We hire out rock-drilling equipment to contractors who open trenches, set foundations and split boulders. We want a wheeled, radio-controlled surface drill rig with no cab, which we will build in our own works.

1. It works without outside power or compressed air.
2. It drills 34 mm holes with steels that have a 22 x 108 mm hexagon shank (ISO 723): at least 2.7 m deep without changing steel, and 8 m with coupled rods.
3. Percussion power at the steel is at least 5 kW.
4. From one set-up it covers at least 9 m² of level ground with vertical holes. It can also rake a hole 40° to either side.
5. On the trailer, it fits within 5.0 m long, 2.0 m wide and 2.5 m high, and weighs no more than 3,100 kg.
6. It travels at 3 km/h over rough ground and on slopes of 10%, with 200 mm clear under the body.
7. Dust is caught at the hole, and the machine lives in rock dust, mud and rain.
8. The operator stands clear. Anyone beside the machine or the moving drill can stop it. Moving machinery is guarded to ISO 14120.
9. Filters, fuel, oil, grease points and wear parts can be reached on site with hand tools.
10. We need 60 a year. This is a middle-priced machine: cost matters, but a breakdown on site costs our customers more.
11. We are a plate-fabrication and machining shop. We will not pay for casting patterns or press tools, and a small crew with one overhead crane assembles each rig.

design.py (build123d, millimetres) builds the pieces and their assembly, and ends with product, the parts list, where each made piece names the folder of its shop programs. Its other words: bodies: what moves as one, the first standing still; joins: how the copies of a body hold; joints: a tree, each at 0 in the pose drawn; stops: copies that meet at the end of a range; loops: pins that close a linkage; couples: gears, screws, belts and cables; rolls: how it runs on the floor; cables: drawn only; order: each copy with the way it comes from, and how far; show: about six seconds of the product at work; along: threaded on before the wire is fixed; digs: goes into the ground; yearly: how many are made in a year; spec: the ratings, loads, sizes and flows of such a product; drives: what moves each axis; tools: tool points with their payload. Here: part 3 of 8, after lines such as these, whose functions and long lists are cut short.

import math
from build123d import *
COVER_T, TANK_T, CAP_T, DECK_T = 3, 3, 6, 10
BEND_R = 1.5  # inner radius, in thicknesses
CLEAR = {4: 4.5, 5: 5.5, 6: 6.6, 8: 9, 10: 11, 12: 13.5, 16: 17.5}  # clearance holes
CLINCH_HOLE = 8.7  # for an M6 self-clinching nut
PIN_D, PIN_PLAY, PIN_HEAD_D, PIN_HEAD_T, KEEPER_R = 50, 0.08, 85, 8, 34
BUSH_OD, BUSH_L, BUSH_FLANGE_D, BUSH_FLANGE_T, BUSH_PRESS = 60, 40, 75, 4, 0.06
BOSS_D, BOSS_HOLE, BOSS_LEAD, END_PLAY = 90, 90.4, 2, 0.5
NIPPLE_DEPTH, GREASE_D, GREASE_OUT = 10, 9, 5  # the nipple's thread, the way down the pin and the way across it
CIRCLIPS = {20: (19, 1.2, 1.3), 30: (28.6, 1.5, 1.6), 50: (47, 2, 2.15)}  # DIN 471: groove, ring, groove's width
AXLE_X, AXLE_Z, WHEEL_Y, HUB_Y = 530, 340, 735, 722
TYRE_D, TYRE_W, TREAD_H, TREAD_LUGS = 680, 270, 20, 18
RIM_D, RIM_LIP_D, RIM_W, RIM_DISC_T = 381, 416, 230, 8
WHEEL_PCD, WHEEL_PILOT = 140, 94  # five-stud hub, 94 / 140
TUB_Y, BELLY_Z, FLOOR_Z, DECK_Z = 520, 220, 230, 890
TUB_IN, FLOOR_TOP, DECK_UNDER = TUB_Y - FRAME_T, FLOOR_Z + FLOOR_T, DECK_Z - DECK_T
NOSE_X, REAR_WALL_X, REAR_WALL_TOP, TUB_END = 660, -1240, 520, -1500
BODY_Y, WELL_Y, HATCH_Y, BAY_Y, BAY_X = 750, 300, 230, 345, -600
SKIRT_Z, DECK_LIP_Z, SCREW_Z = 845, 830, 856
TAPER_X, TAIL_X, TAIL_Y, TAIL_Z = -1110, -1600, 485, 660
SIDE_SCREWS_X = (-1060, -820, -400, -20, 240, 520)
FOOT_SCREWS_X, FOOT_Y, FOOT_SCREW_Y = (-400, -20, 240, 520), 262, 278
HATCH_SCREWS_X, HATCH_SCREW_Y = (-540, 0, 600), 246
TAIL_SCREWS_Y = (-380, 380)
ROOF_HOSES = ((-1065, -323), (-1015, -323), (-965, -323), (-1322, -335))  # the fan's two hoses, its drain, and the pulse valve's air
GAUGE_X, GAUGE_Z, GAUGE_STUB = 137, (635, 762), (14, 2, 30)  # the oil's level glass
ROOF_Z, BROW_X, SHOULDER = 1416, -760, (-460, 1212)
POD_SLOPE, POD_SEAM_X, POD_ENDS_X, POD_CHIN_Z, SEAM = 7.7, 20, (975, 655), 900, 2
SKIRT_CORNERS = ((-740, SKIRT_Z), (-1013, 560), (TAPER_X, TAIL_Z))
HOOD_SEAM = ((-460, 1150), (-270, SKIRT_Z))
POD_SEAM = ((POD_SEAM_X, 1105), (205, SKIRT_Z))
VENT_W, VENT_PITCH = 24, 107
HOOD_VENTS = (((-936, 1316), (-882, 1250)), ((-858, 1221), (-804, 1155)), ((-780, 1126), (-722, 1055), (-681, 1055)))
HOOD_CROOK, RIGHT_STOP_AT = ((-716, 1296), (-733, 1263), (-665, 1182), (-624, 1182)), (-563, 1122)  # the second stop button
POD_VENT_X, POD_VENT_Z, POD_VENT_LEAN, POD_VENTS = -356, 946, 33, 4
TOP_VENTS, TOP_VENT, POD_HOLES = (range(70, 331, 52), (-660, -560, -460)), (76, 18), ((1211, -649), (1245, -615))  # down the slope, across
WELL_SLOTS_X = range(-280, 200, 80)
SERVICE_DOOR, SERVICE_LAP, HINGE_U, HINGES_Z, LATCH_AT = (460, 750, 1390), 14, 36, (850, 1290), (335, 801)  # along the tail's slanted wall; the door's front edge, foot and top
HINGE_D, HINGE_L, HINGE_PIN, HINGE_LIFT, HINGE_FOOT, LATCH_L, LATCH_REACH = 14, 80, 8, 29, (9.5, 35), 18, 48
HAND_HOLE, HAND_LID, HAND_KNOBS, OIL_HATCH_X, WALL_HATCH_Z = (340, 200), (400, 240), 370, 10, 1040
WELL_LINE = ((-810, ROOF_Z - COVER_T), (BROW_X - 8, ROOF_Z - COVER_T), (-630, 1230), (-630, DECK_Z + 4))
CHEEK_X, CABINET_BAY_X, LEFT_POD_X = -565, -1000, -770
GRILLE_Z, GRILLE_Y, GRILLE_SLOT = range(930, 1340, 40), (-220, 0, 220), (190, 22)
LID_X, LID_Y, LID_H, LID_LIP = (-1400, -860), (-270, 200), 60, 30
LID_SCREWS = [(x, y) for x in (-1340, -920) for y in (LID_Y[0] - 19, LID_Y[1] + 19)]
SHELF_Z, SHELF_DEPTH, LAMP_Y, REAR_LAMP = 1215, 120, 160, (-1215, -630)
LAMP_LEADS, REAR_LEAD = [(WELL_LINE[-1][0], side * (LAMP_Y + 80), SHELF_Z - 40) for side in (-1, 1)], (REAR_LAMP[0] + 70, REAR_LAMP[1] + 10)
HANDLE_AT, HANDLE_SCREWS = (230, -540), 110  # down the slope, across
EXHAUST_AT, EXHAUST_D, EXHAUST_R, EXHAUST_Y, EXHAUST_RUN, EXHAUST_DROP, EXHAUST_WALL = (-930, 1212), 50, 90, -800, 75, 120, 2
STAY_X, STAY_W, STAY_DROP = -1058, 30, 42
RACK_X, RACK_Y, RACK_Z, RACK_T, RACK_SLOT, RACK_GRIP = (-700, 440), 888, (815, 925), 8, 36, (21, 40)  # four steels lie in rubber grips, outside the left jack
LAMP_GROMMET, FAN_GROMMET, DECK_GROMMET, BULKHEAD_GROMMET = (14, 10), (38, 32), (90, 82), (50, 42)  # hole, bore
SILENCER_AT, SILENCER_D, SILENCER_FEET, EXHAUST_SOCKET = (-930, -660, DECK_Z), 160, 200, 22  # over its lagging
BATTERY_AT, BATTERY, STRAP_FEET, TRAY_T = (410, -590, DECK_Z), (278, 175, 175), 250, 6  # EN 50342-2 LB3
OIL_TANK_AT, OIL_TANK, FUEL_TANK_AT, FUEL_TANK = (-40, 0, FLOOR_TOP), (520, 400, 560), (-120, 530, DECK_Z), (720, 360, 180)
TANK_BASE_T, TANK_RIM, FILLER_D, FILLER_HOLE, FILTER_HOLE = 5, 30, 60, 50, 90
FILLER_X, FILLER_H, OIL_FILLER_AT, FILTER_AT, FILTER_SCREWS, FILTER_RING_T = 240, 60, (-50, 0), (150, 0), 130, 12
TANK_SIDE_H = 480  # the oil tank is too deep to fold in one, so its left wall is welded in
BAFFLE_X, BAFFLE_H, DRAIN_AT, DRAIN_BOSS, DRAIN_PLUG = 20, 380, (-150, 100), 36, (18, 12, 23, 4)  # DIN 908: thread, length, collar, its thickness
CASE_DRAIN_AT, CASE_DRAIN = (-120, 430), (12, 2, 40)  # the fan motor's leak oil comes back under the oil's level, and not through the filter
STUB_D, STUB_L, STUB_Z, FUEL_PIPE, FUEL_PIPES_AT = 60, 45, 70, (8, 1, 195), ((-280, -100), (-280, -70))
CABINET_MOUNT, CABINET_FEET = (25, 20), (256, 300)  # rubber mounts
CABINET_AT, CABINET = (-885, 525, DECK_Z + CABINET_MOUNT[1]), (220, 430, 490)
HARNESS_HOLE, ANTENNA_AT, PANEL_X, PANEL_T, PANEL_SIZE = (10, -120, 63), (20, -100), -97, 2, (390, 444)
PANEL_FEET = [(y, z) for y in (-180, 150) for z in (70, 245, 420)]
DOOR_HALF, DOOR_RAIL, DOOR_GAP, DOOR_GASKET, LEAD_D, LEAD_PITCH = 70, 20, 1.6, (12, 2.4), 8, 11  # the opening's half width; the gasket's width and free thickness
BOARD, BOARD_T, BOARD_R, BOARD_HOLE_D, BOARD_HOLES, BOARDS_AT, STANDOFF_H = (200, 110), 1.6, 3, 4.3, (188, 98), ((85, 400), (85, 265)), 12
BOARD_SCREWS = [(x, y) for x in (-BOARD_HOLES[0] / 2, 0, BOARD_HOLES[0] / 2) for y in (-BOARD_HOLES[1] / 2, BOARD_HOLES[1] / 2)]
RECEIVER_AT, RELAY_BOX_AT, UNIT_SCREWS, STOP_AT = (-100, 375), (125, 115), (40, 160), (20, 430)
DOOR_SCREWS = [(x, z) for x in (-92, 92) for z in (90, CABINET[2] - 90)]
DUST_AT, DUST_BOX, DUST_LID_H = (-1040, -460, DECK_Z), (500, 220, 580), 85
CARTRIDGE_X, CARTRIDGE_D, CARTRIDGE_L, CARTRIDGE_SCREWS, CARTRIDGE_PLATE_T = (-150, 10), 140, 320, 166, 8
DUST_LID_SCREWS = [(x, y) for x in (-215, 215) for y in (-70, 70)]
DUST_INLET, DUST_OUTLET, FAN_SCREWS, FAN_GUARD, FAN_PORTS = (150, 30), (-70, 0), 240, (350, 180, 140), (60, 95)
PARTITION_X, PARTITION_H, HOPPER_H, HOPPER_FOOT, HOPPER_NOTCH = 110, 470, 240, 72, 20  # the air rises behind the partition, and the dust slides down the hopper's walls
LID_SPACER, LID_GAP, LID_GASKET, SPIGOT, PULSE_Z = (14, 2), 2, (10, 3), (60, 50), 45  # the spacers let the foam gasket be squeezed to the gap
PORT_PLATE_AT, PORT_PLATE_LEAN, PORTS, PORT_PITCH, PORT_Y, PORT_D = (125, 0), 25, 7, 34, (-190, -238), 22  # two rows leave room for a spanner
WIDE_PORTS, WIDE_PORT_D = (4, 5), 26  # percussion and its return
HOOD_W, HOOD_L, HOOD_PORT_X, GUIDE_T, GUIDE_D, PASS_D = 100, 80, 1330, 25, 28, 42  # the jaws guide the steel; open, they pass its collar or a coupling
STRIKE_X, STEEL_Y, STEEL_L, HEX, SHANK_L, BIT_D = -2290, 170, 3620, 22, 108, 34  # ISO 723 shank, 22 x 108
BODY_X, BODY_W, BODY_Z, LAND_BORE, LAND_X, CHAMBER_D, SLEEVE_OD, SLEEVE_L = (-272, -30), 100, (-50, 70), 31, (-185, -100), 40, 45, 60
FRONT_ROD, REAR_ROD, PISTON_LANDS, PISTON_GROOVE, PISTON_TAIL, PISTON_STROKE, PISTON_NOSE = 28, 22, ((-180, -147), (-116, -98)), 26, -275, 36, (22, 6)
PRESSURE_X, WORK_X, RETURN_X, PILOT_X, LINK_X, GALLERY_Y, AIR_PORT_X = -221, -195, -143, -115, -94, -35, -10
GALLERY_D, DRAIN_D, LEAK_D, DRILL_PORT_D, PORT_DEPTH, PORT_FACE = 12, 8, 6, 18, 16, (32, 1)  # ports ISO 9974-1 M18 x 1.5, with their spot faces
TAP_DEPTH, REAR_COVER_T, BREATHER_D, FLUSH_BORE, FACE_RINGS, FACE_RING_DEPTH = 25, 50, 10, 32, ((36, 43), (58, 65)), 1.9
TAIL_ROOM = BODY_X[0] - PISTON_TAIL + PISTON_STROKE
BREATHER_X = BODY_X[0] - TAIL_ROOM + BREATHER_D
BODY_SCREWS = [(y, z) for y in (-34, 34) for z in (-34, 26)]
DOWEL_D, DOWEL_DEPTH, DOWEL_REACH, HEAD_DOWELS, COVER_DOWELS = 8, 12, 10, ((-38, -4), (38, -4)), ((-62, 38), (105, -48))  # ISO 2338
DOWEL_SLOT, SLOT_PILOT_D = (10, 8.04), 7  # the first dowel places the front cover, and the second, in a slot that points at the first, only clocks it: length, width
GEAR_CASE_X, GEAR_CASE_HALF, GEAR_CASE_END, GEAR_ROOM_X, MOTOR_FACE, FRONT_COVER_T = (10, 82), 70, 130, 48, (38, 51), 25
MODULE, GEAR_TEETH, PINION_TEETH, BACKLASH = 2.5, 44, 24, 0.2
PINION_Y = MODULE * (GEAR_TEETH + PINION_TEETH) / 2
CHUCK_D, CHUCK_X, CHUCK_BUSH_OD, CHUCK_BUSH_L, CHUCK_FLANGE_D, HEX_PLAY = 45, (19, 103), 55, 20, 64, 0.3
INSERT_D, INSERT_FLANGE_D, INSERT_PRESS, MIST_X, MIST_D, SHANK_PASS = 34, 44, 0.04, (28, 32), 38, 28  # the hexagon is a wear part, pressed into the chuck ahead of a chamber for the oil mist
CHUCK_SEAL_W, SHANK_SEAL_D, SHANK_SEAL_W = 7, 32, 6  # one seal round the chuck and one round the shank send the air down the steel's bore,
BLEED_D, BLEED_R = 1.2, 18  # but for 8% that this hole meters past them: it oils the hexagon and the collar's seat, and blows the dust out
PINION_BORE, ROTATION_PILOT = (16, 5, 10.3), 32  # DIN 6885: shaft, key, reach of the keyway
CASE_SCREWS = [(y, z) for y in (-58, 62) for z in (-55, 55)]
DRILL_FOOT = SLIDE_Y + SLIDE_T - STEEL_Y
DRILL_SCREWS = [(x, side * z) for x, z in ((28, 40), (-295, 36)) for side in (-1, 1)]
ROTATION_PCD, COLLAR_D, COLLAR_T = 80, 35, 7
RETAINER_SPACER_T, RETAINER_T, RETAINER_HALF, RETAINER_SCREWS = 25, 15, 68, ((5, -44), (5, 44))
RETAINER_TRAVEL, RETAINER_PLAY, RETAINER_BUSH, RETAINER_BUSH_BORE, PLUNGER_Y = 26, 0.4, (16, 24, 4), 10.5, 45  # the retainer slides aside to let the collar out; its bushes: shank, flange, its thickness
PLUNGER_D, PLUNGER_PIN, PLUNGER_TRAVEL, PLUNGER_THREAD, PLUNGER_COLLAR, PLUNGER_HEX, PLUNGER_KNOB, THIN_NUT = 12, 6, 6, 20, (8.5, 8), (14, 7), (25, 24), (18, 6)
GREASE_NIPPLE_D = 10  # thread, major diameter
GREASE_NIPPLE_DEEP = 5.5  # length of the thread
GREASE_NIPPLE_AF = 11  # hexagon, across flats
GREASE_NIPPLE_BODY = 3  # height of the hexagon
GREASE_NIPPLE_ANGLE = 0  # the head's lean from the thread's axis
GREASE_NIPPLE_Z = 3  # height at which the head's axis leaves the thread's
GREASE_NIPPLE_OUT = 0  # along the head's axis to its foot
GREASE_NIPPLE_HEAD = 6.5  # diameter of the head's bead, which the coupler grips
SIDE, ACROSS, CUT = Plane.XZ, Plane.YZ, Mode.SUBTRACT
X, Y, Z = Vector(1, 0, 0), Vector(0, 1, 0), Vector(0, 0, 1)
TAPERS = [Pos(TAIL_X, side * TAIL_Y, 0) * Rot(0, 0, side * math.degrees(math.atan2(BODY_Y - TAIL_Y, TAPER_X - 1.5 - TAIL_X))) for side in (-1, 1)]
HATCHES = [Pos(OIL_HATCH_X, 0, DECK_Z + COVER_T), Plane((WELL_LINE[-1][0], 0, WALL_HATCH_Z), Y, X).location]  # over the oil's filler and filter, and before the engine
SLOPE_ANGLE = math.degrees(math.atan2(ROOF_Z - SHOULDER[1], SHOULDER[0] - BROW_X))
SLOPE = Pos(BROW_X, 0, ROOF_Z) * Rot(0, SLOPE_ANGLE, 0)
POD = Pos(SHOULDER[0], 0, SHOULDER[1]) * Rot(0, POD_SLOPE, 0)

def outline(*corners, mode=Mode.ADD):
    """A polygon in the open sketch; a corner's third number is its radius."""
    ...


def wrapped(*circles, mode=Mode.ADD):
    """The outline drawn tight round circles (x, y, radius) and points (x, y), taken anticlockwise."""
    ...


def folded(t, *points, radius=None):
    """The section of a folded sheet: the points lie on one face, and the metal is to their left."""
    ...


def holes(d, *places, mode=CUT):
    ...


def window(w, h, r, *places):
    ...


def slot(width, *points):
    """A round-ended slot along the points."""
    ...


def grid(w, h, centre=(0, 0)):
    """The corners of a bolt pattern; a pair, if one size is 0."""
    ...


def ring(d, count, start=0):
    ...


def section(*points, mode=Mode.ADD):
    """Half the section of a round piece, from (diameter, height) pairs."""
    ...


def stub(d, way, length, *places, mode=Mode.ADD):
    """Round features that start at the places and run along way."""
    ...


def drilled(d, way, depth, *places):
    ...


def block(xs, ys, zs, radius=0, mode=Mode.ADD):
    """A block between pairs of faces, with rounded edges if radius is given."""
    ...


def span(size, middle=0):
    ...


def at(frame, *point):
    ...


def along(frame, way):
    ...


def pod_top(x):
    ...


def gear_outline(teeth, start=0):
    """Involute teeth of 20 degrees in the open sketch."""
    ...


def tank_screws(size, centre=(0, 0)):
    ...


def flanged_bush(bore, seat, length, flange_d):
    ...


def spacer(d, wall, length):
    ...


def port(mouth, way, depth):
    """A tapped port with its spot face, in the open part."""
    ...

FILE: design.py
def make_rear_cover():
    face = BODY_X[0]
    with BuildPart() as cover:
        block((face - REAR_COVER_T, face), (DRILL_FOOT, BODY_W / 2), BODY_Z)
        drilled(REAR_ROD + 4, -X, TAIL_ROOM, (face, 0, 0))
        drilled(BREATHER_D - 1, Z, -BODY_Z[0], (BREATHER_X, 0, BODY_Z[0]))
        drilled(BREATHER_D, Z, NIPPLE_DEPTH, (BREATHER_X, 0, BODY_Z[0]))
        drilled(CLEAR[10], -X, REAR_COVER_T, *[(face, y, z) for y, z in BODY_SCREWS])
        drilled(12, Y, TAP_DEPTH, *[(x, DRILL_FOOT, z) for x, z in DRILL_SCREWS[2:]])
    return cover.part


def make_flushing_head():
    xs = BODY_X[1], GEAR_CASE_X[0]
    with BuildPart() as head:
        block(xs, span(BODY_W), BODY_Z)
        drilled(FLUSH_BORE, X, xs[1] - xs[0], (xs[0], 0, 0))
        drilled(CLEAR[10], X, xs[1] - xs[0], *[(xs[0], y, z) for y, z in BODY_SCREWS])
        drilled(DOWEL_D, X, xs[1] - xs[0], *[(xs[0], y, z) for y, z in HEAD_DOWELS])
        for x, way, (inner, outer) in zip(xs, (1, -1), FACE_RINGS):
            with BuildSketch(ACROSS.offset(x)):
                Circle(outer / 2)
                Circle(inner / 2, mode=CUT)
            extrude(amount=way * FACE_RING_DEPTH, mode=CUT)
        port((AIR_PORT_X, 0, BODY_Z[1]), -Z, PORT_DEPTH)
        drilled(GALLERY_D, -Z, BODY_Z[1], (AIR_PORT_X, 0, BODY_Z[1]))
    return head.part


def gear_rooms():
    return (0, MODULE * (GEAR_TEETH + 2) + 5), (PINION_Y, MODULE * (PINION_TEETH + 2) + 2)


def make_gear_case():
    rear, front = GEAR_CASE_X
    with BuildPart() as case:
        block(GEAR_CASE_X, (DRILL_FOOT, GEAR_CASE_END), span(2 * GEAR_CASE_HALF))
        block((rear, MOTOR_FACE[0]), (MOTOR_FACE[1], GEAR_CASE_END), span(2 * GEAR_CASE_HALF), mode=CUT)
        for y, d in gear_rooms():
            drilled(d, -X, front - GEAR_ROOM_X, (front, y, 0))
        drilled(CHUCK_BUSH_OD, X, front - rear, (rear, 0, 0))
        drilled(ROTATION_PILOT, X, front - rear, (rear, PINION_Y, 0))
        drilled(CLEAR[10], X, front - rear, *[(rear, y, z) for y, z in BODY_SCREWS])
        drilled(18, -X, 12, *[(GEAR_ROOM_X, y, z) for y, z in BODY_SCREWS])
        drilled(10, -X, TAP_DEPTH, *[(front, y, z) for y, z in CASE_SCREWS])
        drilled(DOWEL_D, X, DOWEL_DEPTH, *[(rear, y, z) for y, z in HEAD_DOWELS])
        drilled(DOWEL_D, -X, DOWEL_DEPTH, *[(front, y, z) for y, z in COVER_DOWELS])
        drilled(8, X, PORT_DEPTH, *[(MOTOR_FACE[0], PINION_Y, z) for z in span(ROTATION_PCD)])
        drilled(GREASE_NIPPLE_D, -Z, PORT_DEPTH, ((GEAR_ROOM_X + front) / 2, 0, GEAR_CASE_HALF))
        drilled(12, Y, TAP_DEPTH, *[(x, DRILL_FOOT, z) for x, z in DRILL_SCREWS[:2]])
    return case.part


def make_front_cover():
    placing, clocking = map(Vector, COVER_DOWELS)
    with BuildPart() as cover:
        with BuildSketch(ACROSS.offset(GEAR_CASE_X[1])):
            outline((DRILL_FOOT + 1, -GEAR_CASE_HALF, 10), (GEAR_CASE_END, -GEAR_CASE_HALF, 30), (GEAR_CASE_END, GEAR_CASE_HALF, 30), (DRILL_FOOT + 1, GEAR_CASE_HALF, 10))
            holes(CHUCK_BUSH_OD, (0, 0))
            holes(CLEAR[10], *CASE_SCREWS)
            holes(DOWEL_D, placing)
            holes(SLOT_PILOT_D, clocking)
            holes(10, *RETAINER_SCREWS)
        extrude(amount=FRONT_COVER_T)
        with BuildSketch(ACROSS.offset(GEAR_CASE_X[1])):
            SlotCenterPoint(clocking, clocking + (placing - clocking).normalized() * (DOWEL_SLOT[0] - DOWEL_SLOT[1]) / 2, DOWEL_SLOT[1])
        extrude(amount=DOWEL_DEPTH, mode=CUT)
    return cover.part


def make_chuck_bush():
    return flanged_bush(CHUCK_D, CHUCK_BUSH_OD, CHUCK_BUSH_L, CHUCK_FLANGE_D)


GEAR_X = (GEAR_ROOM_X + BUSH_FLANGE_T + 0.2, GEAR_CASE_X[1] - BUSH_FLANGE_T - 0.2)


def make_chuck():
    rear, front = CHUCK_X
    with BuildPart() as chuck:
        stub(CHUCK_D - PIN_PLAY, Z, front - rear, (0, 0, rear))
        chamfer(chuck.edges().filter_by(GeomType.CIRCLE), 1)
        with BuildSketch(Plane.XY.offset(GEAR_X[0])):
            gear_outline(GEAR_TEETH)
        extrude(amount=GEAR_X[1] - GEAR_X[0])
        with BuildSketch(SIDE):
            section((0, rear), (SHANK_SEAL_D, rear), (SHANK_SEAL_D, rear + SHANK_SEAL_W), (SHANK_PASS, rear + SHANK_SEAL_W), (SHANK_PASS, MIST_X[0]), (MIST_D, MIST_X[0]), (MIST_D, MIST_X[1]),
                    (INSERT_D, MIST_X[1]), (INSERT_D, front - 1), (INSERT_D + 2, front), (0, front))
        revolve(axis=Axis.Z, mode=CUT)
        drilled(BLEED_D, Z, MIST_X[0] - rear, (BLEED_R, 0, rear))
    return chuck.part


def make_chuck_insert():
    """It drives the shank, and its flange takes the collar; with the chuck out, it is pressed out from behind."""
    outside, rear, seat = INSERT_D + INSERT_PRESS, MIST_X[1], CHUCK_X[1]
    with BuildPart() as insert:
        with BuildSketch(SIDE):
            section((0, rear), (outside - 2, rear), (outside, rear + 1), (outside, seat), (INSERT_FLANGE_D, seat), (INSERT_FLANGE_D, SHANK_L), (0, SHANK_L))
        revolve(axis=Axis.Z)
        hexagon(HEX + HEX_PLAY, SHANK_L - rear, rear, CUT)
    return insert.part


def make_pinion():
    with BuildPart() as pinion:
        with BuildSketch(Plane.XY.offset(GEAR_ROOM_X + END_PLAY)):
            gear_outline(PINION_TEETH, 180 / PINION_TEETH)
            bore, key, reach = PINION_BORE
            holes(bore, (0, 0))
            Rectangle(reach, key, align=(Align.MIN, Align.CENTER), mode=CUT)
        extrude(amount=GEAR_CASE_X[1] - GEAR_ROOM_X - 2 * END_PLAY)
    return pinion.part


def make_retainer_spacer():
    """The collar floats in its bore, and the plunger drops into one of its two small holes."""
    locks = [(PLUNGER_Y + shift, 0) for shift in (0, RETAINER_TRAVEL)]
    with BuildPart() as plate:
        with BuildSketch(ACROSS):
            outline((-46, -RETAINER_HALF, 15), (30, -RETAINER_HALF, 15), (88, -14, 10), (88, 14, 10), (30, RETAINER_HALF, 15), (-46, RETAINER_HALF, 15))
            holes(CHUCK_D + 5, (0, 0))
            holes(CLEAR[10], *RETAINER_SCREWS)
            holes(PLUNGER_PIN + 0.2, *locks)
        extrude(amount=RETAINER_SPACER_T)
    return plate.part

def make_retainer():
    """A gate: shut, its narrow end lies round the steel; slid aside, its mouth lets the collar pass."""
    tip, mouth, neck = -RETAINER_TRAVEL - 16, COLLAR_D / 2 + 2.5, GUIDE_D / 2
    with BuildPart() as plate:
        with BuildSketch(ACROSS):
            side = [(tip, mouth, 3), (tip, RETAINER_HALF, 15), (25, RETAINER_HALF, 15), (PLUNGER_Y + 16, 16, 10)]
            throat = [(-3, neck), (-12, mouth, 6)]
            outline((0, neck), *throat, *side, *[(y, -z, *r) for y, z, *r in reversed([*throat, *side])], (0, -neck))
            holes(GUIDE_D, (0, 0))
            for y, z in RETAINER_SCREWS:
                slot(RETAINER_BUSH[0] + RETAINER_PLAY, (y - RETAINER_PLAY / 2, z), (y - RETAINER_TRAVEL + RETAINER_PLAY / 2, z))
            holes(PLUNGER_D, (PLUNGER_Y, 0))
        extrude(amount=RETAINER_T)
    return plate.part


def make_retainer_bush():
    (shank, flange, flange_t), length = RETAINER_BUSH, RETAINER_T + RETAINER_PLAY
    with BuildPart() as bush:
        with BuildSketch(SIDE):
            section((RETAINER_BUSH_BORE, 0), (shank, 0), (shank, length), (flange, length), (flange, length + flange_t), (RETAINER_BUSH_BORE, length + flange_t))
        revolve(axis=Axis.Z)
    return bush.part


# Covers

def slope_under():
    """Where the underside of the roof turns down, and where it ends."""
    end = at(SLOPE, math.dist((BROW_X, ROOF_Z), SHOULDER), 0, -COVER_T)
    return (BROW_X - COVER_T * math.tan(math.radians(SLOPE_ANGLE / 2)), ROOF_Z - COVER_T, BEND_R * COVER_T), (end.X, end.Z)


def side_screw_holes(low, high):
    holes(CLEAR[8], *[(x, SCREW_Z) for x in SIDE_SCREWS_X if low < x < high])


def make_hood_side():
    brow, end = slope_under()
    with BuildPart() as panel:
        with BuildSketch(SIDE):
            outline((TAPER_X, ROOF_Z - COVER_T), *reversed(SKIRT_CORNERS), HOOD_SEAM[1], (end[0], HOOD_SEAM[0][1]), end, brow)
            for column in (0, 1):
                for vent in HOOD_VENTS:
                    slot(VENT_W, *[(x + column * VENT_PITCH, z) for x, z in vent])
            slot(VENT_W, *HOOD_CROOK)
            holes(22.5, RIGHT_STOP_AT)
            slot(EXHAUST_D + 20, EXHAUST_AT, (EXHAUST_AT[0] - 50, EXHAUST_AT[1]))
            holes(CLINCH_HOLE, (STAY_X, EXHAUST_AT[1] - STAY_DROP))
            side_screw_holes(TAPER_X, HOOD_SEAM[1][0])
        extrude(amount=COVER_T / 2, both=True)
    return panel.part


def make_left_hood_side():
    with BuildPart() as panel:
        with BuildSketch(SIDE):
            outline((TAPER_X, ROOF_Z - COVER_T), *reversed(SKIRT_CORNERS[1:]), (LEFT_POD_X - SEAM, SKIRT_Z - 33), (LEFT_POD_X - SEAM, DECK_Z), (CABINET_BAY_X, DECK_Z), (CABINET_BAY_X, ROOF_Z - COVER_T))
            side_screw_holes(TAPER_X, LEFT_POD_X)
        extrude(amount=COVER_T / 2, both=True)
    return panel.part


def door_outline(inset):
    """The service door, whose rear edge lies under its hinges' feet, or the opening under it, in the open sketch."""
    rear, (front, low, high) = HINGE_U + HINGE_D / 2 - 0.5, SERVICE_DOOR
    with Locations(((rear + front) / 2, (low + high) / 2)):
        RectangleRounded(front - rear - 2 * inset, high - low - 2 * inset, 20)


def make_tail_panel():
    with BuildPart() as panel:
        with BuildSketch(Plane.XY.offset(TAIL_Z)):
            folded(COVER_T, (TAPER_X - 1.5, BODY_Y), (TAIL_X, TAIL_Y), (TAIL_X, -TAIL_Y), (TAPER_X - 1.5, -BODY_Y))
        extrude(amount=ROOF_Z - COVER_T - TAIL_Z)
        with BuildSketch(ACROSS.offset(TAIL_X)):
            with Locations(*[(y, z) for y in GRILLE_Y for z in GRILLE_Z]):
                SlotOverall(*GRILLE_SLOT)
            holes(CLEAR[8], *[(y, SCREW_Z) for y in TAIL_SCREWS_Y], mode=Mode.ADD)
        extrude(amount=COVER_T, mode=CUT)
        for wall in TAPERS:
            with BuildSketch(Plane(wall * SIDE.location)):
                door_outline(SERVICE_LAP)
            extrude(amount=2 * COVER_T, both=True, mode=CUT)
    return panel.part


def make_service_door():
    with BuildPart() as door:
        with BuildSketch(SIDE):
            door_outline(0)
            holes(PORT_D + 0.5, LATCH_AT)
        extrude(amount=COVER_T / 2, both=True)
    return door.part


def hand_hole():
    """A hatch's opening and the nuts of its lid, in the open sketch."""
    RectangleRounded(*HAND_HOLE, 30)
    holes(CLINCH_HOLE, *grid(HAND_KNOBS, 0), mode=Mode.ADD)


def make_hatch_lid():
    with BuildPart() as lid:
        with BuildSketch():
            RectangleRounded(*HAND_LID, 20)
            holes(CLEAR[6], *grid(HAND_KNOBS, 0))
        extrude(amount=COVER_T)
    return lid.part


def make_roof():
    cheek = WELL_Y + COVER_T
    with BuildPart() as roof:
        with BuildSketch(SIDE.offset(WELL_Y)):
            folded(COVER_T, SHOULDER, (BROW_X, ROOF_Z), (BROW_X - 20, ROOF_Z))
        extrude(amount=BODY_Y - WELL_Y)
        with BuildSketch(Plane.XY.offset(ROOF_Z)):
            outline((BROW_X - 20, -BODY_Y), (BROW_X - 20, -WELL_Y), (BROW_X - 8, -WELL_Y + 12), (BROW_X - 8, cheek), (CABINET_BAY_X, cheek), (CABINET_BAY_X, BODY_Y), (TAPER_X, BODY_Y),
                    (TAIL_X, TAIL_Y, 8), (TAIL_X, -TAIL_Y, 8), (TAPER_X, -BODY_Y))
            window(DUST_BOX[0] + 6, DUST_BOX[1] + 6, 5, DUST_AT[:2])
            window(LID_X[1] - LID_X[0] - 30, LID_Y[1] - LID_Y[0] - 30, 20, (sum(LID_X) / 2, sum(LID_Y) / 2))
            holes(CLINCH_HOLE, *LID_SCREWS)
            holes(CLEAR[8], REAR_LAMP)
            holes(FAN_GROMMET[0], *ROOF_HOSES)
            holes(LAMP_GROMMET[0], REAR_LEAD)
        extrude(amount=-COVER_T)
        drilled(CLINCH_HOLE, along(SLOPE, -Z), COVER_T, *[at(SLOPE, u, HANDLE_AT[1], 0) for u in span(HANDLE_SCREWS, HANDLE_AT[0])])
    return roof.part


def make_well_wall():
    with BuildPart() as wall:
        with BuildSketch(SIDE):
            folded(COVER_T, *reversed(WELL_LINE))
        extrude(amount=WELL_Y, both=True)
        drilled(LAMP_GROMMET[0], -X, COVER_T, *LAMP_LEADS)
        with BuildSketch(Plane(HATCHES[1])):
            hand_hole()
        extrude(amount=-COVER_T, mode=CUT)
    return wall.part


def make_right_cheek():
    brow, end = slope_under()
    with BuildPart() as cheek:
        with BuildSketch(SIDE):
            outline((BROW_X - 20, brow[1]), (BROW_X - 20, 1150), (-670, 1100), (-670, DECK_Z + 4), (end[0], DECK_Z + 4), end, brow)
        extrude(amount=COVER_T / 2, both=True)
    return cheek.part


def make_left_cheek():
    with BuildPart() as cheek:
        with BuildSketch(SIDE):
            outline((CABINET_BAY_X, ROOF_Z - COVER_T), (CABINET_BAY_X, DECK_Z + 4), (CHEEK_X, DECK_Z + 4), (CHEEK_X, pod_top(CHEEK_X)), (BROW_X + 20, ROOF_Z - COVER_T, 10))
        extrude(amount=COVER_T / 2, both=True)
    return cheek.part


def make_lamp_shelf():
    with BuildPart() as shelf:
        with BuildSketch():
            outline((0, -LAMP_Y - 50), (SHELF_DEPTH, -LAMP_Y - 50, 20), (SHELF_DEPTH, LAMP_Y + 50, 20), (0, LAMP_Y + 50))
            holes(CLEAR[8], *grid(0, 2 * LAMP_Y, (SHELF_DEPTH - 40, 0)))
        extrude(amount=-CAP_T)
    return shelf.part


def make_engine_lid():
    low, high = LID_Y
    with BuildPart() as lid:
        with BuildSketch(ACROSS.offset(LID_X[0])):
            folded(COVER_T, (low - LID_LIP, 0), (low + COVER_T, 0), (low + COVER_T, LID_H - COVER_T), (high - COVER_T, LID_H - COVER_T), (high - COVER_T, 0), (high + LID_LIP, 0))
        extrude(amount=LID_X[1] - LID_X[0])
        drilled(CLEAR[6], Z, COVER_T, *LID_SCREWS)
    return lid.part


def end_plate(width, height, t, *bores):
    """The plate that closes one end of a folded U of those outer sizes."""
    half, top = width / 2 - t, height - t
    with BuildPart() as plate:
        with BuildSketch(ACROSS):
            outline((-half, 0), (half, 0), (half, top, BEND_R * t), (-half, top, BEND_R * t))
            for d, *place in bores:
                holes(d, tuple(place))
        extrude(amount=t / 2, both=True)
    return plate.part


def make_engine_lid_end():
    return end_plate(LID_Y[1] - LID_Y[0], LID_H, COVER_T)


def pod_cover(side, outer, inner):
    """A cover over the wheels, in the open part: a sloping top with a wall on each side. outer and inner are the walls' lower corners, from back to front."""
    t, r = COVER_T, COVER_T * (1 + BEND_R)
    (start, _), (end, _) = outer[0], outer[-1]
    run = lambda x: (x - SHOULDER[0]) / math.cos(math.radians(POD_SLOPE))
    with BuildSketch(Plane(POD * ACROSS.offset(run(start)).location)) as top:
        folded(t, *[(side * BODY_Y, -2 * r), (side * BODY_Y, 0), (side * WELL_Y, 0), (side * WELL_Y, -2 * r)][::side])
    extrude(top.sketch, amount=run(end) - run(start))
    back, front = [at(POD, run(x), 0, -2 * r) for x in (start, end)]
    for y, corners in ((BODY_Y, outer[1:-1]), (WELL_Y + t, inner)):
        with BuildSketch(SIDE.offset(-side * y)) as wall:
            outline((back.X, back.Z), *corners, (front.X, front.Z))
        extrude(wall.sketch, amount=side * t)
    foot = [x for x, z in inner if z == DECK_Z + 2 * r]
    with BuildSketch(ACROSS.offset(min(foot))) as flange:
        folded(t, *[(side * FOOT_Y, DECK_Z), (side * (WELL_Y + t), DECK_Z), (side * (WELL_Y + t), DECK_Z + 2 * r)][::side])
    extrude(flange.sketch, amount=max(foot) - min(foot))
    drilled(CLEAR[8], Z, t, *[(x, side * FOOT_SCREW_Y, DECK_Z) for x in FOOT_SCREWS_X if min(foot) < x < max(foot)])
    drilled(CLEAR[8], -side * Y, t, *[(x, side * BODY_Y, SCREW_Z) for x in SIDE_SCREWS_X if outer[2][0] < x < end])


def pod_vents(side):
    with BuildSketch(SIDE.offset(-side * BODY_Y)) as vents:
        for x in (POD_VENT_X + k * VENT_PITCH for k in range(POD_VENTS)):
            top = pod_top(x) - 95
            heel = x + (top - POD_VENT_Z) * math.tan(math.radians(POD_VENT_LEAN))
            for a, b in (((x + 14, top + 6), (x, top)), ((x, top), (heel, POD_VENT_Z)), ((heel, POD_VENT_Z), (heel + 38, POD_VENT_Z))):
                wrapped((*a, VENT_W / 2 - 3), (*b, VENT_W / 2 - 3))
    extrude(vents.sketch, amount=side * COVER_T, mode=CUT)


POD_FOOT_Z = DECK_Z + 2 * COVER_T * (1 + BEND_R)


def pod_nose(end):
    return (560, SKIRT_Z), (570, POD_CHIN_Z), (end - 2, POD_CHIN_Z, 10), (end, 0)


def make_valve_cover():
    start, end = SHOULDER[0] + 2 * SEAM, POD_SEAM_X
    with BuildPart() as cover:
        pod_cover(-1, [(start, 0), *[(x + SEAM, z + SEAM * (z > SKIRT_Z)) for x, z in HOOD_SEAM], *[(x - SEAM, z) for x, z in reversed(POD_SEAM)], (end, 0)], [(start - 2, POD_FOOT_Z), (end - 2, POD_FOOT_Z)])
        pod_vents(-1)
        with BuildSketch(Plane(POD)):
            with Locations(*[(u, y) for u in TOP_VENTS[0] for y in TOP_VENTS[1]]):
                SlotOverall(*TOP_VENT, rotation=90)
        extrude(amount=-COVER_T, mode=CUT)
    return cover.part


def make_right_pod():
    start = POD_SEAM_X + SEAM
    with BuildPart() as cover:
        pod_cover(-1, [(start, 0), *[(x + SEAM / 2, z + SEAM * (z > SKIRT_Z)) for x, z in POD_SEAM], *pod_nose(POD_ENDS_X[0])],
                  [(start - 2, POD_FOOT_Z), (NOSE_X - 10, POD_FOOT_Z), (NOSE_X + 10, POD_FOOT_Z + 15), (POD_ENDS_X[0] - 2, POD_FOOT_Z + 15)])
        drilled(20, along(POD, -Z), COVER_T, *[at(POD, u, y, 0) for u, y in POD_HOLES])
    return cover.part


def make_left_pod():
    start = CHEEK_X + 2 * SEAM
    with BuildPart() as cover:
        pod_cover(1, [(start, 0), (LEFT_POD_X, pod_top(start) - 20), (LEFT_POD_X, SKIRT_Z), *pod_nose(POD_ENDS_X[1])], [(start - 2, POD_FOOT_Z), (POD_ENDS_X[1] - 2, POD_FOOT_Z)])
        pod_vents(1)
        with BuildSketch(SIDE.offset(-WELL_Y)):
            for x in WELL_SLOTS_X:
                wrapped((x, pod_top(x) - 45, 14), (x + 12, pod_top(x) - 150, 14))
        extrude(amount=-COVER_T, mode=CUT)
        drilled(FILLER_D + 40, along(POD, -Z), COVER_T, at(POD, (FUEL_TANK_AT[0] + FILLER_X - SHOULDER[0]) / math.cos(math.radians(POD_SLOPE)), FUEL_TANK_AT[1], 0))
    return cover.part


def pod_end_height(x):
    return round(pod_top(x) - POD_FOOT_Z - 20)


def make_right_pod_end():
    return end_plate(BODY_Y - WELL_Y, pod_end_height(POD_ENDS_X[0]), COVER_T)


def make_left_pod_end():
    return end_plate(BODY_Y - WELL_Y, pod_end_height(POD_ENDS_X[1]), COVER_T)


def make_rod_rack():
    """An arm that reaches out from the frame under the deck's lip, and ends in a fork."""
    (inner, outer), (low, top), prong, under = span(RACK_SLOT, RACK_Y), RACK_Z, 14, DECK_LIP_Z - 8
    with BuildPart() as rack:
        with BuildSketch(ACROSS):
            outline((TUB_Y, DECK_UNDER), (TUB_Y, low - 45), (outer + prong, low - 45, 40), (outer + prong, top, 5), (outer, top), (outer, low), (inner, low), (inner, top), (inner - prong, top, 5),
                    (inner - 2 * prong, under, 15), (BODY_Y - 35, under, 15), (BODY_Y - 35, DECK_UNDER))
        extrude(amount=RACK_T / 2, both=True)
    return rack.part


def make_well_floor():
    with BuildPart() as plate:
        with BuildSketch():
            outline((WELL_LINE[-1][0] + 2, 2 - FOOT_Y, 10), (NOSE_X - 15, 2 - FOOT_Y, 10), (NOSE_X - 15, FOOT_Y - 2, 10), (WELL_LINE[-1][0] + 2, FOOT_Y - 2, 10))
            holes(CLEAR[8], *[(x, y) for x in HATCH_SCREWS_X for y in span(2 * HATCH_SCREW_Y)])
        extrude(amount=COVER_T)
        with BuildSketch(Plane((OIL_HATCH_X, 0, 0))):
            hand_hole()
        extrude(amount=COVER_T, mode=CUT)
    return plate.part


def make_tail_pipe():
    x, z = EXHAUST_AT
    turn = x - 2 * EXHAUST_R - EXHAUST_RUN
    with BuildPart() as pipe:
        with BuildLine() as path:
            FilletPolyline((x, SILENCER_AT[1] + EXHAUST_SOCKET, z), (x, EXHAUST_Y, z), (turn, EXHAUST_Y, z), (turn, EXHAUST_Y, z - EXHAUST_R - EXHAUST_DROP), radius=EXHAUST_R)
        with BuildSketch(Plane(path.line @ 0, z_dir=path.line % 0)):
            Circle(EXHAUST_D / 2)
            Circle(EXHAUST_D / 2 - EXHAUST_WALL, mode=CUT)
        sweep()
    return pipe.part


def make_pipe_stay():
    with BuildPart() as stay:
        with BuildSketch(ACROSS):
            folded(COVER_T, (-BODY_Y, -STAY_DROP - 12), (-BODY_Y, COVER_T / 2), (EXHAUST_Y + EXHAUST_D / 2, COVER_T / 2))
        extrude(amount=STAY_W / 2, both=True)
        drilled(CLEAR[6], -Y, COVER_T, (0, -BODY_Y, -STAY_DROP))
    return stay.part


# Tanks, dust collector and cabinet

def shell(length, width, height, short=0):
    """An upturned U along x, in the open part; its left leg may end short."""
    with BuildSketch(ACROSS) as u:
        folded(TANK_T, (width / 2, short), (width / 2, height), (-width / 2, height), (-width / 2, 0))
    extrude(u.sketch, amount=length / 2, both=True)


def tank_base(size, *bores):
    with BuildPart() as plate:
        with BuildSketch():
            RectangleRounded(size[0] + 2 * TANK_RIM, size[1] + 16, 10)
            holes(CLEAR[10], *tank_screws(size))
            for x, y, d in bores:
                holes(d, (x, y))
        extrude(amount=TANK_BASE_T)
    return plate.part


def make_oil_tank_base():
    return tank_base(OIL_TANK, (*DRAIN_AT, DRAIN_PLUG[0] + 2))


def gauge_taps():
    return [(GAUGE_X - OIL_TANK_AT[0], -OIL_TANK[1] / 2, z - FLOOR_TOP - TANK_BASE_T) for z in GAUGE_Z]


def make_oil_tank_shell():
    with BuildPart() as tank:
        shell(*OIL_TANK, TANK_SIDE_H)
        drilled(FILLER_HOLE, -Z, TANK_T, (*OIL_FILLER_AT, OIL_TANK[2]))
        drilled(FILTER_HOLE, -Z, TANK_T, (*FILTER_AT, OIL_TANK[2]))
        drilled(GAUGE_STUB[0], Y, TANK_T, *gauge_taps())
    return tank.part


def make_oil_tank_side():
    with BuildPart() as plate:
        with BuildSketch(SIDE):
            Rectangle(OIL_TANK[0], TANK_SIDE_H, align=(Align.CENTER, Align.MIN))
        extrude(amount=TANK_T)
    return plate.part


def make_oil_tank_end():
    return end_plate(*OIL_TANK[1:], TANK_T, (STUB_D - 2 * TANK_T, 0, STUB_Z), (CASE_DRAIN[0], *CASE_DRAIN_AT))


def make_tank_stub():
    return spacer(STUB_D, TANK_T, STUB_L)


def make_drain_stub():
    return spacer(*CASE_DRAIN)


def make_oil_tank_front():
    return end_plate(*OIL_TANK[1:], TANK_T)


def make_tank_baffle():
    """The return has to rise over it on its way to the suction stub; its cut corners let the tank drain."""
    half, corner = OIL_TANK[1] / 2 - TANK_T, 40
    with BuildPart() as plate:
        with BuildSketch(ACROSS):
            outline((corner - half, 0), (half - corner, 0), (half, corner), (half, BAFFLE_H), (-half, BAFFLE_H), (-half, corner))
        extrude(amount=TANK_T / 2, both=True)
    return plate.part


def make_drain_boss():
    with BuildPart() as boss:
        with BuildSketch():
            Circle(DRAIN_BOSS / 2)
            holes(DRAIN_PLUG[0], (0, 0))
        extrude(amount=DRAIN_PLUG[1])
    return boss.part


def make_gauge_stub():
    return spacer(*GAUGE_STUB)


def make_filter_ring():
    with BuildPart() as ring:
        with BuildSketch():
            Circle(FILTER_SCREWS / 2 + 13)
            holes(FILTER_HOLE, (0, 0))
            holes(6, *grid(0, FILTER_SCREWS))
        extrude(amount=FILTER_RING_T)
    return ring.part


def make_fuel_tank_base():
    return tank_base(FUEL_TANK)


def make_fuel_tank_shell():
    with BuildPart() as tank:
        shell(*FUEL_TANK)
        drilled(FILLER_HOLE, -Z, TANK_T, (FILLER_X, 0, FUEL_TANK[2]))
        drilled(FUEL_PIPE[0] + 0.1, -Z, TANK_T, *[(x, y, FUEL_TANK[2]) for x, y in FUEL_PIPES_AT])  # pick-up and return
    return tank.part


def make_fuel_tank_end():
    return end_plate(*FUEL_TANK[1:], TANK_T)


def make_fuel_pipe():
    return spacer(*FUEL_PIPE)


def make_filler_neck():
    return spacer(FILLER_D, TANK_T, FILLER_H)


def make_dust_box_base():
    return tank_base(DUST_BOX, *[(*place, SPIGOT[0] - 2 * TANK_T) for place in (DUST_INLET, DUST_OUTLET)])


def make_dust_spigot():
    return spacer(SPIGOT[0], TANK_T, SPIGOT[1])


def make_dust_box_shell():
    (left, right), (near, far) = span(DUST_BOX[0]), span(DUST_BOX[1])
    with BuildPart() as box:
        with BuildSketch():
            folded(TANK_T, (left, far), (left, near), (right, near), (right, far))
        extrude(amount=DUST_BOX[2] - TANK_BASE_T - CARTRIDGE_PLATE_T)
    return box.part


def make_dust_box_back():
    with BuildPart() as plate:
        with BuildSketch(SIDE):
            Rectangle(DUST_BOX[0] - 2 * TANK_T, DUST_BOX[2] - TANK_BASE_T - CARTRIDGE_PLATE_T, align=(Align.CENTER, Align.MIN))
        extrude(amount=TANK_T)
    return plate.part


def make_dust_partition():
    with BuildPart() as plate:
        with BuildSketch(ACROSS):
            Rectangle(DUST_BOX[1] - 2 * TANK_T, PARTITION_H, align=(Align.CENTER, Align.MIN))
        extrude(amount=TANK_T)
    return plate.part


def hopper_line():
    """The upper face of the hopper's two ends and its foot, from the partition to the box's rear wall."""
    rear, front = span(HOPPER_FOOT, DUST_OUTLET[0])
    return (PARTITION_X - TANK_T, HOPPER_H), (front, TANK_T), (rear, TANK_T), (2 * TANK_T - DUST_BOX[0] / 2, HOPPER_H)


def make_hopper():
    *_, (foot, low), (rear, high) = hopper_line()
    half, under = DUST_BOX[1] / 2 - TANK_T, Vector(low - high, 0, rear - foot).normalized()
    with BuildPart() as hopper:
        with BuildSketch(SIDE):
            folded(TANK_T, *hopper_line())
        extrude(amount=half, both=True)
        drilled(SPIGOT[0] - 2 * TANK_T, Z, TANK_T, DUST_OUTLET)
        drilled(HOPPER_NOTCH, under, TANK_T, (rear, -half, high))  # clear of the box's bend
    return hopper.part


HOPPER_RISE = Vector(0, DUST_BOX[1] / 2 - TANK_T - SPIGOT[0] / 2, HOPPER_H - TANK_T)


def make_hopper_side():
    """It lies flat, with y up its slope."""
    (front, _), (foot_front, _), (foot_rear, _), (rear, _) = hopper_line()
    with BuildPart() as plate:
        with BuildSketch():
            outline((foot_rear, 0, 10), (foot_front, 0, 10), (front, HOPPER_RISE.length), (rear, HOPPER_RISE.length))
        extrude(amount=TANK_T / 2, both=True)
    return plate.part


def make_cartridge_plate():
    with BuildPart() as plate:
        with BuildSketch():
            RectangleRounded(*DUST_BOX[:2], 7)
            for x in CARTRIDGE_X:
                holes(CARTRIDGE_D + 2, (x, 0))
                holes(6, *grid(0, CARTRIDGE_SCREWS, (x, 0)))
            holes(8, *DUST_LID_SCREWS)
        extrude(amount=-CARTRIDGE_PLATE_T)
    return plate.part


def make_dust_lid():
    with BuildPart() as lid:
        shell(*DUST_BOX[:2], DUST_LID_H)
        drilled(110, -Z, TANK_T, (0, 0, DUST_LID_H))
        drilled(CLINCH_HOLE, -Z, TANK_T, *[(x, 0, DUST_LID_H) for x in span(FAN_SCREWS)])
        drilled(CLEAR[8], -Z, TANK_T, *[(x, y, DUST_LID_H) for x, y in DUST_LID_SCREWS])
    return lid.part


def make_lid_spacer():
    return spacer(*LID_SPACER, DUST_LID_H - TANK_T + LID_GAP)


def make_dust_lid_end():
    return end_plate(DUST_BOX[1], DUST_LID_H, TANK_T)


def make_pulse_lid_end():
    return end_plate(DUST_BOX[1], DUST_LID_H, TANK_T, (PORT_D + 0.5, 0, PULSE_Z))


def make_fan_guard():
    (length, width, height), foot = FAN_GUARD, DUST_LID_SCREWS[-1][0] + 18
    with BuildPart() as guard:
        with BuildSketch(SIDE):
            folded(COVER_T, (-foot, 0), (-length / 2, 0), (-length / 2, height - COVER_T), (length / 2, height - COVER_T), (length / 2, 0), (foot, 0))
        extrude(amount=width / 2, both=True)
        drilled(CLEAR[8], Z, COVER_T, *DUST_LID_SCREWS)
        with BuildSketch(ACROSS):
            with Locations((0, height / 2)):
                RectangleRounded(width - 50, height - 55, 15)
        extrude(amount=length, both=True, mode=CUT)
    return guard.part


def make_battery_tray():
    with BuildPart() as tray:
        with BuildSketch():
            RectangleRounded(BATTERY[0] + 30, STRAP_FEET + 36, 15)
            window(BATTERY[0] + 0.6, BATTERY[1] + 0.6, 3, (0, 0))
            holes(CLEAR[10], *grid(0, STRAP_FEET))
        extrude(amount=TRAY_T)
    return tray.part


def make_battery_strap():
    half, foot = BATTERY[1] / 2 + 17, STRAP_FEET / 2 + 15
    with BuildPart() as strap:
        with BuildSketch(ACROSS):
            folded(COVER_T, (-foot, 0), (-half, 0), (-half, BATTERY[2] - TRAY_T), (half, BATTERY[2] - TRAY_T), (half, 0), (foot, 0))
        extrude(amount=25, both=True)
        drilled(CLEAR[10], Z, COVER_T, *grid(0, STRAP_FEET))
    return strap.part


def cabinet_wall(side):
    """One wall with half of the back and a lip for the door, in the open part."""
    front, (inner, outer) = side * CABINET[0] / 2, span(CABINET[1])
    with BuildSketch() as wall:
        folded(TANK_T, *[(0, inner), (front, inner), (front, outer), (side * DOOR_HALF, outer)][::side])
    extrude(wall.sketch, amount=CABINET[2])
    drilled(CLINCH_HOLE, -Y, TANK_T, *[(x, outer, z) for x, z in DOOR_SCREWS if x * side > 0])


def make_cabinet_side():
    with BuildPart() as wall:
        cabinet_wall(1)
    return wall.part


def make_panel_wall():
    with BuildPart() as wall:
        cabinet_wall(-1)
        drilled(CLEAR[4], X, TANK_T, *[(-CABINET[0] / 2, y, z) for y, z in PANEL_FEET])
    return wall.part


def make_door_rail():
    with BuildPart() as rail:
        with BuildSketch(SIDE):
            Rectangle(2 * DOOR_HALF, DOOR_RAIL)
        extrude(amount=TANK_T)
    return rail.part


def make_cabinet_floor():
    with BuildPart() as plate:
        with BuildSketch():
            RectangleRounded(*CABINET[:2], 7)
            with Locations(*grid(0, CABINET_FEET[1])):
                SlotCenterToCenter(CABINET_FEET[0], CABINET_MOUNT[0] + 5)
            holes(CLEAR[8], *grid(*CABINET_FEET))
            holes(HARNESS_HOLE[2], HARNESS_HOLE[:2])
        extrude(amount=TANK_T)
    return plate.part


def make_cabinet_roof():
    with BuildPart() as plate:
        with BuildSketch():
            RectangleRounded(*CABINET[:2], 7)
            holes(PORT_D + 0.5, ANTENNA_AT)
        extrude(amount=TANK_T)
    return plate.part


def make_cabinet_door():
    with BuildPart() as door:
        with BuildSketch(SIDE):
            with Locations((0, CABINET[2] / 2)):
                RectangleRounded(CABINET[0] - 12, CABINET[2] - 4, 10)
            holes(CLEAR[6], *DOOR_SCREWS)
            holes(22.5, STOP_AT)
        extrude(amount=-COVER_T)
    return door.part


def unit_screws():
    return [place for middle in (RECEIVER_AT, RELAY_BOX_AT) for place in grid(*UNIT_SCREWS, middle)]


def board_screws():
    return [(y + u, z + v) for y, z in BOARDS_AT for u, v in BOARD_SCREWS]


def make_mounting_panel():
    """Six standoffs hold it to the wall; with their screws out, it is drawn through the door with all that it carries."""
    with BuildPart() as panel:
        with BuildSketch(ACROSS.offset(PANEL_X)):
            with Locations((0, CABINET[2] / 2)):
                RectangleRounded(*PANEL_SIZE, 5)
            holes(7.1, *board_screws(), *unit_screws(), *PANEL_FEET)
        extrude(amount=PANEL_T)
    return panel.part


def make_valve_driver_board():
    with BuildPart() as board:
        with BuildSketch():
            RectangleRounded(*BOARD, BOARD_R)
            holes(BOARD_HOLE_D, *BOARD_SCREWS)
        extrude(amount=BOARD_T)
    return board.part


# Bought parts

HEX_HEADS = {8: (13, 5.3, 6.8), 10: (16, 6.4, 8.4), 12: (18, 7.5, 10.8), 16: (24, 10, 14.8)}  # across flats, head, nut
SOCKET_HEADS = {4: (7, 3), 6: (10, 5), 8: (13, 6), 10: (16, 8)}  # head, key
UNIONS = {PORT_D: (27, 12), WIDE_PORT_D: (32, 15)}  # ISO 8434-1 15L and 18L: across flats, bore


def hexagon(flats, height, low=0, mode=Mode.ADD):
    with BuildSketch(Plane.XY.offset(low)) as six:
        RegularPolygon(flats / 2, 6, major_radius=False)
    extrude(six.sketch, amount=height, mode=mode)


def make_hex_bolt(d, length):
    with BuildPart() as bolt:
        hexagon(*HEX_HEADS[d][:2])
        stub(d, -Z, length, (0, 0, 0))
    return bolt.part


def make_flange_bolt():
    with BuildPart() as bolt:
        stub(17.9, Z, 1.5, (0, 0, 0))
        hexagon(13, 8)
        stub(8, -Z, 20, (0, 0, 0))
    return bolt.part


def make_socket_screw(d, length):
    with BuildPart() as screw:
        stub(SOCKET_HEADS[d][0], Z, d, (0, 0, 0))
        stub(d, -Z, length, (0, 0, 0))
        hexagon(SOCKET_HEADS[d][1], d, d / 2, CUT)
    return screw.part


def make_button_screw(d, length):
    with BuildPart() as screw:
        with BuildSketch(SIDE):
            section((0, -length), (d, -length), (d, 0), (1.75 * d, 0), (1.75 * d, 0.1 * d), (1.35 * d, 0.38 * d), (0.8 * d, 0.55 * d), (0, 0.55 * d))
        revolve(axis=Axis.Z)
        hexagon({4: 2.5, 6: 4, 8: 5}[d], d, 0.2 * d, CUT)
    return screw.part


def make_thin_nut():
    with BuildPart() as nut:
        hexagon(*THIN_NUT)
        drilled(12, Z, THIN_NUT[1], (0, 0, 0))
    return nut.part


def make_stud(d, length):
    with BuildPart() as stud:
        stub(d, -Z, length, (0, 0, 0))
    return stud.part


def make_dowel(length):
    with BuildPart() as pin:
        stub(DOWEL_D, Z, length, (0, 0, 0))
        chamfer(pin.edges().filter_by(GeomType.CIRCLE), 0.8)
    return pin.part


def make_lock_nut(d):
    flats, _, height = HEX_HEADS[d]
    with BuildPart() as nut:
        hexagon(flats, height)
        stub(0.9 * flats, Z, 0.3 * d, (0, 0, height))
        drilled(d, Z, 2 * d, (0, 0, 0))
    return nut.part


def make_clinch_nut():
    with BuildPart() as nut:
        stub(11, Z, 4, (0, 0, 0))
        stub(CLINCH_HOLE, -Z, 0.9, (0, 0, 0))
        drilled(6, Z, 5, (0, 0, -1))
    return nut.part


def make_door_washer():
    return spacer(12, 2.8, DOOR_GAP)

def make_grease_nipple_nipple():
    lean = math.radians(GREASE_NIPPLE_ANGLE)
    along = (math.sin(lean), 0, math.cos(lean))
    with BuildPart() as nipple:
        Cylinder(GREASE_NIPPLE_D / 2, GREASE_NIPPLE_DEEP, align=(Align.CENTER, Align.CENTER, Align.MAX))
        chamfer(nipple.edges().group_by(Axis.Z)[0], 0.6)
        with BuildSketch():
            RegularPolygon(GREASE_NIPPLE_AF / 2, 6, major_radius=False, rotation=30)  # a flat faces +x
        extrude(amount=GREASE_NIPPLE_BODY)
        with BuildSketch(Plane(origin=(0, 0, GREASE_NIPPLE_Z), x_dir=(along[2], 0, -along[0]), z_dir=(0, -1, 0))):  # half the head
            f = GREASE_NIPPLE_OUT
            Polygon((0, 0), (3, 0), (3, f), (2.45, f + 1.4), (2.45, f + 2.8), (GREASE_NIPPLE_HEAD / 2, f + 3.8), (GREASE_NIPPLE_HEAD / 2, f + 4.9), (1.6, f + 7.5), (0, f + 7.5), align=None)
        revolve(axis=Axis((0, 0, GREASE_NIPPLE_Z), along))
        with Locations(Plane(origin=(0, 0, GREASE_NIPPLE_Z), x_dir=(along[2], 0, -along[0]), z_dir=along).offset(GREASE_NIPPLE_OUT + 7.5)):
            Cylinder(1, 1, mode=Mode.SUBTRACT)
            with Locations((0, 0, -0.9)):
                Sphere(0.9)  # the ball that closes it
        with Locations((0, 0, -GREASE_NIPPLE_DEEP)):
            Cylinder(1.25, GREASE_NIPPLE_DEEP + GREASE_NIPPLE_Z, align=(Align.CENTER, Align.CENTER, Align.MIN), mode=Mode.SUBTRACT)
    return nipple.part


def make_circlip(d):
    groove, thick, _ = CIRCLIPS[d]
    with BuildPart() as clip:
        with BuildSketch():
            holes(1.24 * d, (-0.02 * d, 0), mode=Mode.ADD)
            holes(0.24 * d, *grid(0, 0.34 * d, (0.57 * d, 0)), mode=Mode.ADD)
            holes(groove, (0, 0))
            holes(2, *grid(0, 0.34 * d, (0.58 * d, 0)))
            outline((0, 0), (d, -0.08 * d), (d, 0.08 * d), mode=CUT)
        extrude(amount=-thick)
    return clip.part


def make_standoff():
    with BuildPart() as post:
        stub(7.1, Z, STANDOFF_H, (0, 0, 0))
        drilled(4, Z, STANDOFF_H, (0, 0, 0))
    return post.part


def make_expander_plug():
    with BuildPart() as plug:
        stub(GALLERY_D, -Z, 12, (0, 0, 0))
        drilled(8, -Z, 5, (0, 0, 0))
    return plug.part


def make_tyre():
    crown, half = TYRE_D - 2 * TREAD_H, TYRE_W / 2 - 6
    with BuildPart() as tyre:
        with BuildSketch(SIDE):
            for wall, mode in ((0, Mode.ADD), (14, CUT)):
                side = [(RIM_D, RIM_W / 2 - 12 - wall), (RIM_LIP_D + 2, RIM_W / 2 - 12 - wall), (RIM_LIP_D + 70, half - wall, 40), (crown - 2 * wall, half - wall, 40 - wall)]
                section(*side, *[(d, -z, *r) for d, z, *r in reversed(side)], mode=mode)
        revolve(axis=Axis.Z)
        with BuildPart(mode=Mode.PRIVATE) as bar:
            with BuildSketch(ACROSS.offset(TYRE_D / 2 - 70)):
                outline((-48, 6), (-20, -12), (14, 60), (22, half + 10), (-24, half + 10), (-24, 66))
            extrude(amount=80)
            with BuildSketch(SIDE):
                section((crown - 14, -15), (TYRE_D, -15), (TYRE_D, half - 16), (TYRE_D - 36, half + 6), (crown - 96, half + 6), (crown - 96, half - 7), (crown - 14, half - 7, 33))
            revolve(axis=Axis.Z, mode=Mode.INTERSECT)
        step = 360 / TREAD_LUGS
        add([Rot(0, 0, k * step + shift) * lug for k in range(TREAD_LUGS) for lug, shift in ((bar.part, 0), (bar.part.mirror(Plane.XY), step / 2))])
    return tyre.part


def make_rim():
    half, face = RIM_W / 2, HUB_Y - WHEEL_Y
    seat = [(RIM_LIP_D, half), (RIM_LIP_D, half - 12), (RIM_D, half - 12), (RIM_D, half - 50), (RIM_D - 40, half - 62), (RIM_D - 40, 30), (RIM_D - 60, 22)]
    skin = [(RIM_LIP_D - 14, half), (RIM_D - 6, half - 8), (RIM_D - 9, half - 47), (RIM_D - 48, half - 60), (RIM_D - 49, 32), (RIM_D - 68, 24)]
    disc = [(RIM_D - 68, 14), (RIM_D - 90, 14), (210, face + RIM_DISC_T), (WHEEL_PILOT + 0.4, face + RIM_DISC_T), (WHEEL_PILOT + 0.4, face), (216, face), (RIM_D - 86, 6), (RIM_D - 68, 6)]
    with BuildPart() as rim:
        with BuildSketch(SIDE):
            section(*seat, *[(d, -z) for d, z in reversed(seat)], *[(d, -z) for d, z in skin], *reversed(disc), *reversed(skin))
        revolve(axis=Axis.Z)
        drilled(CLEAR[16], Z, RIM_DISC_T, *[(x, y, face) for x, y in ring(WHEEL_PCD, 5, 18)])
        stub(10, Vector(0, -0.6, 0.8), 34, (0, RIM_D / 2 - 22, half - 61))  # tyre valve
    return rim.part
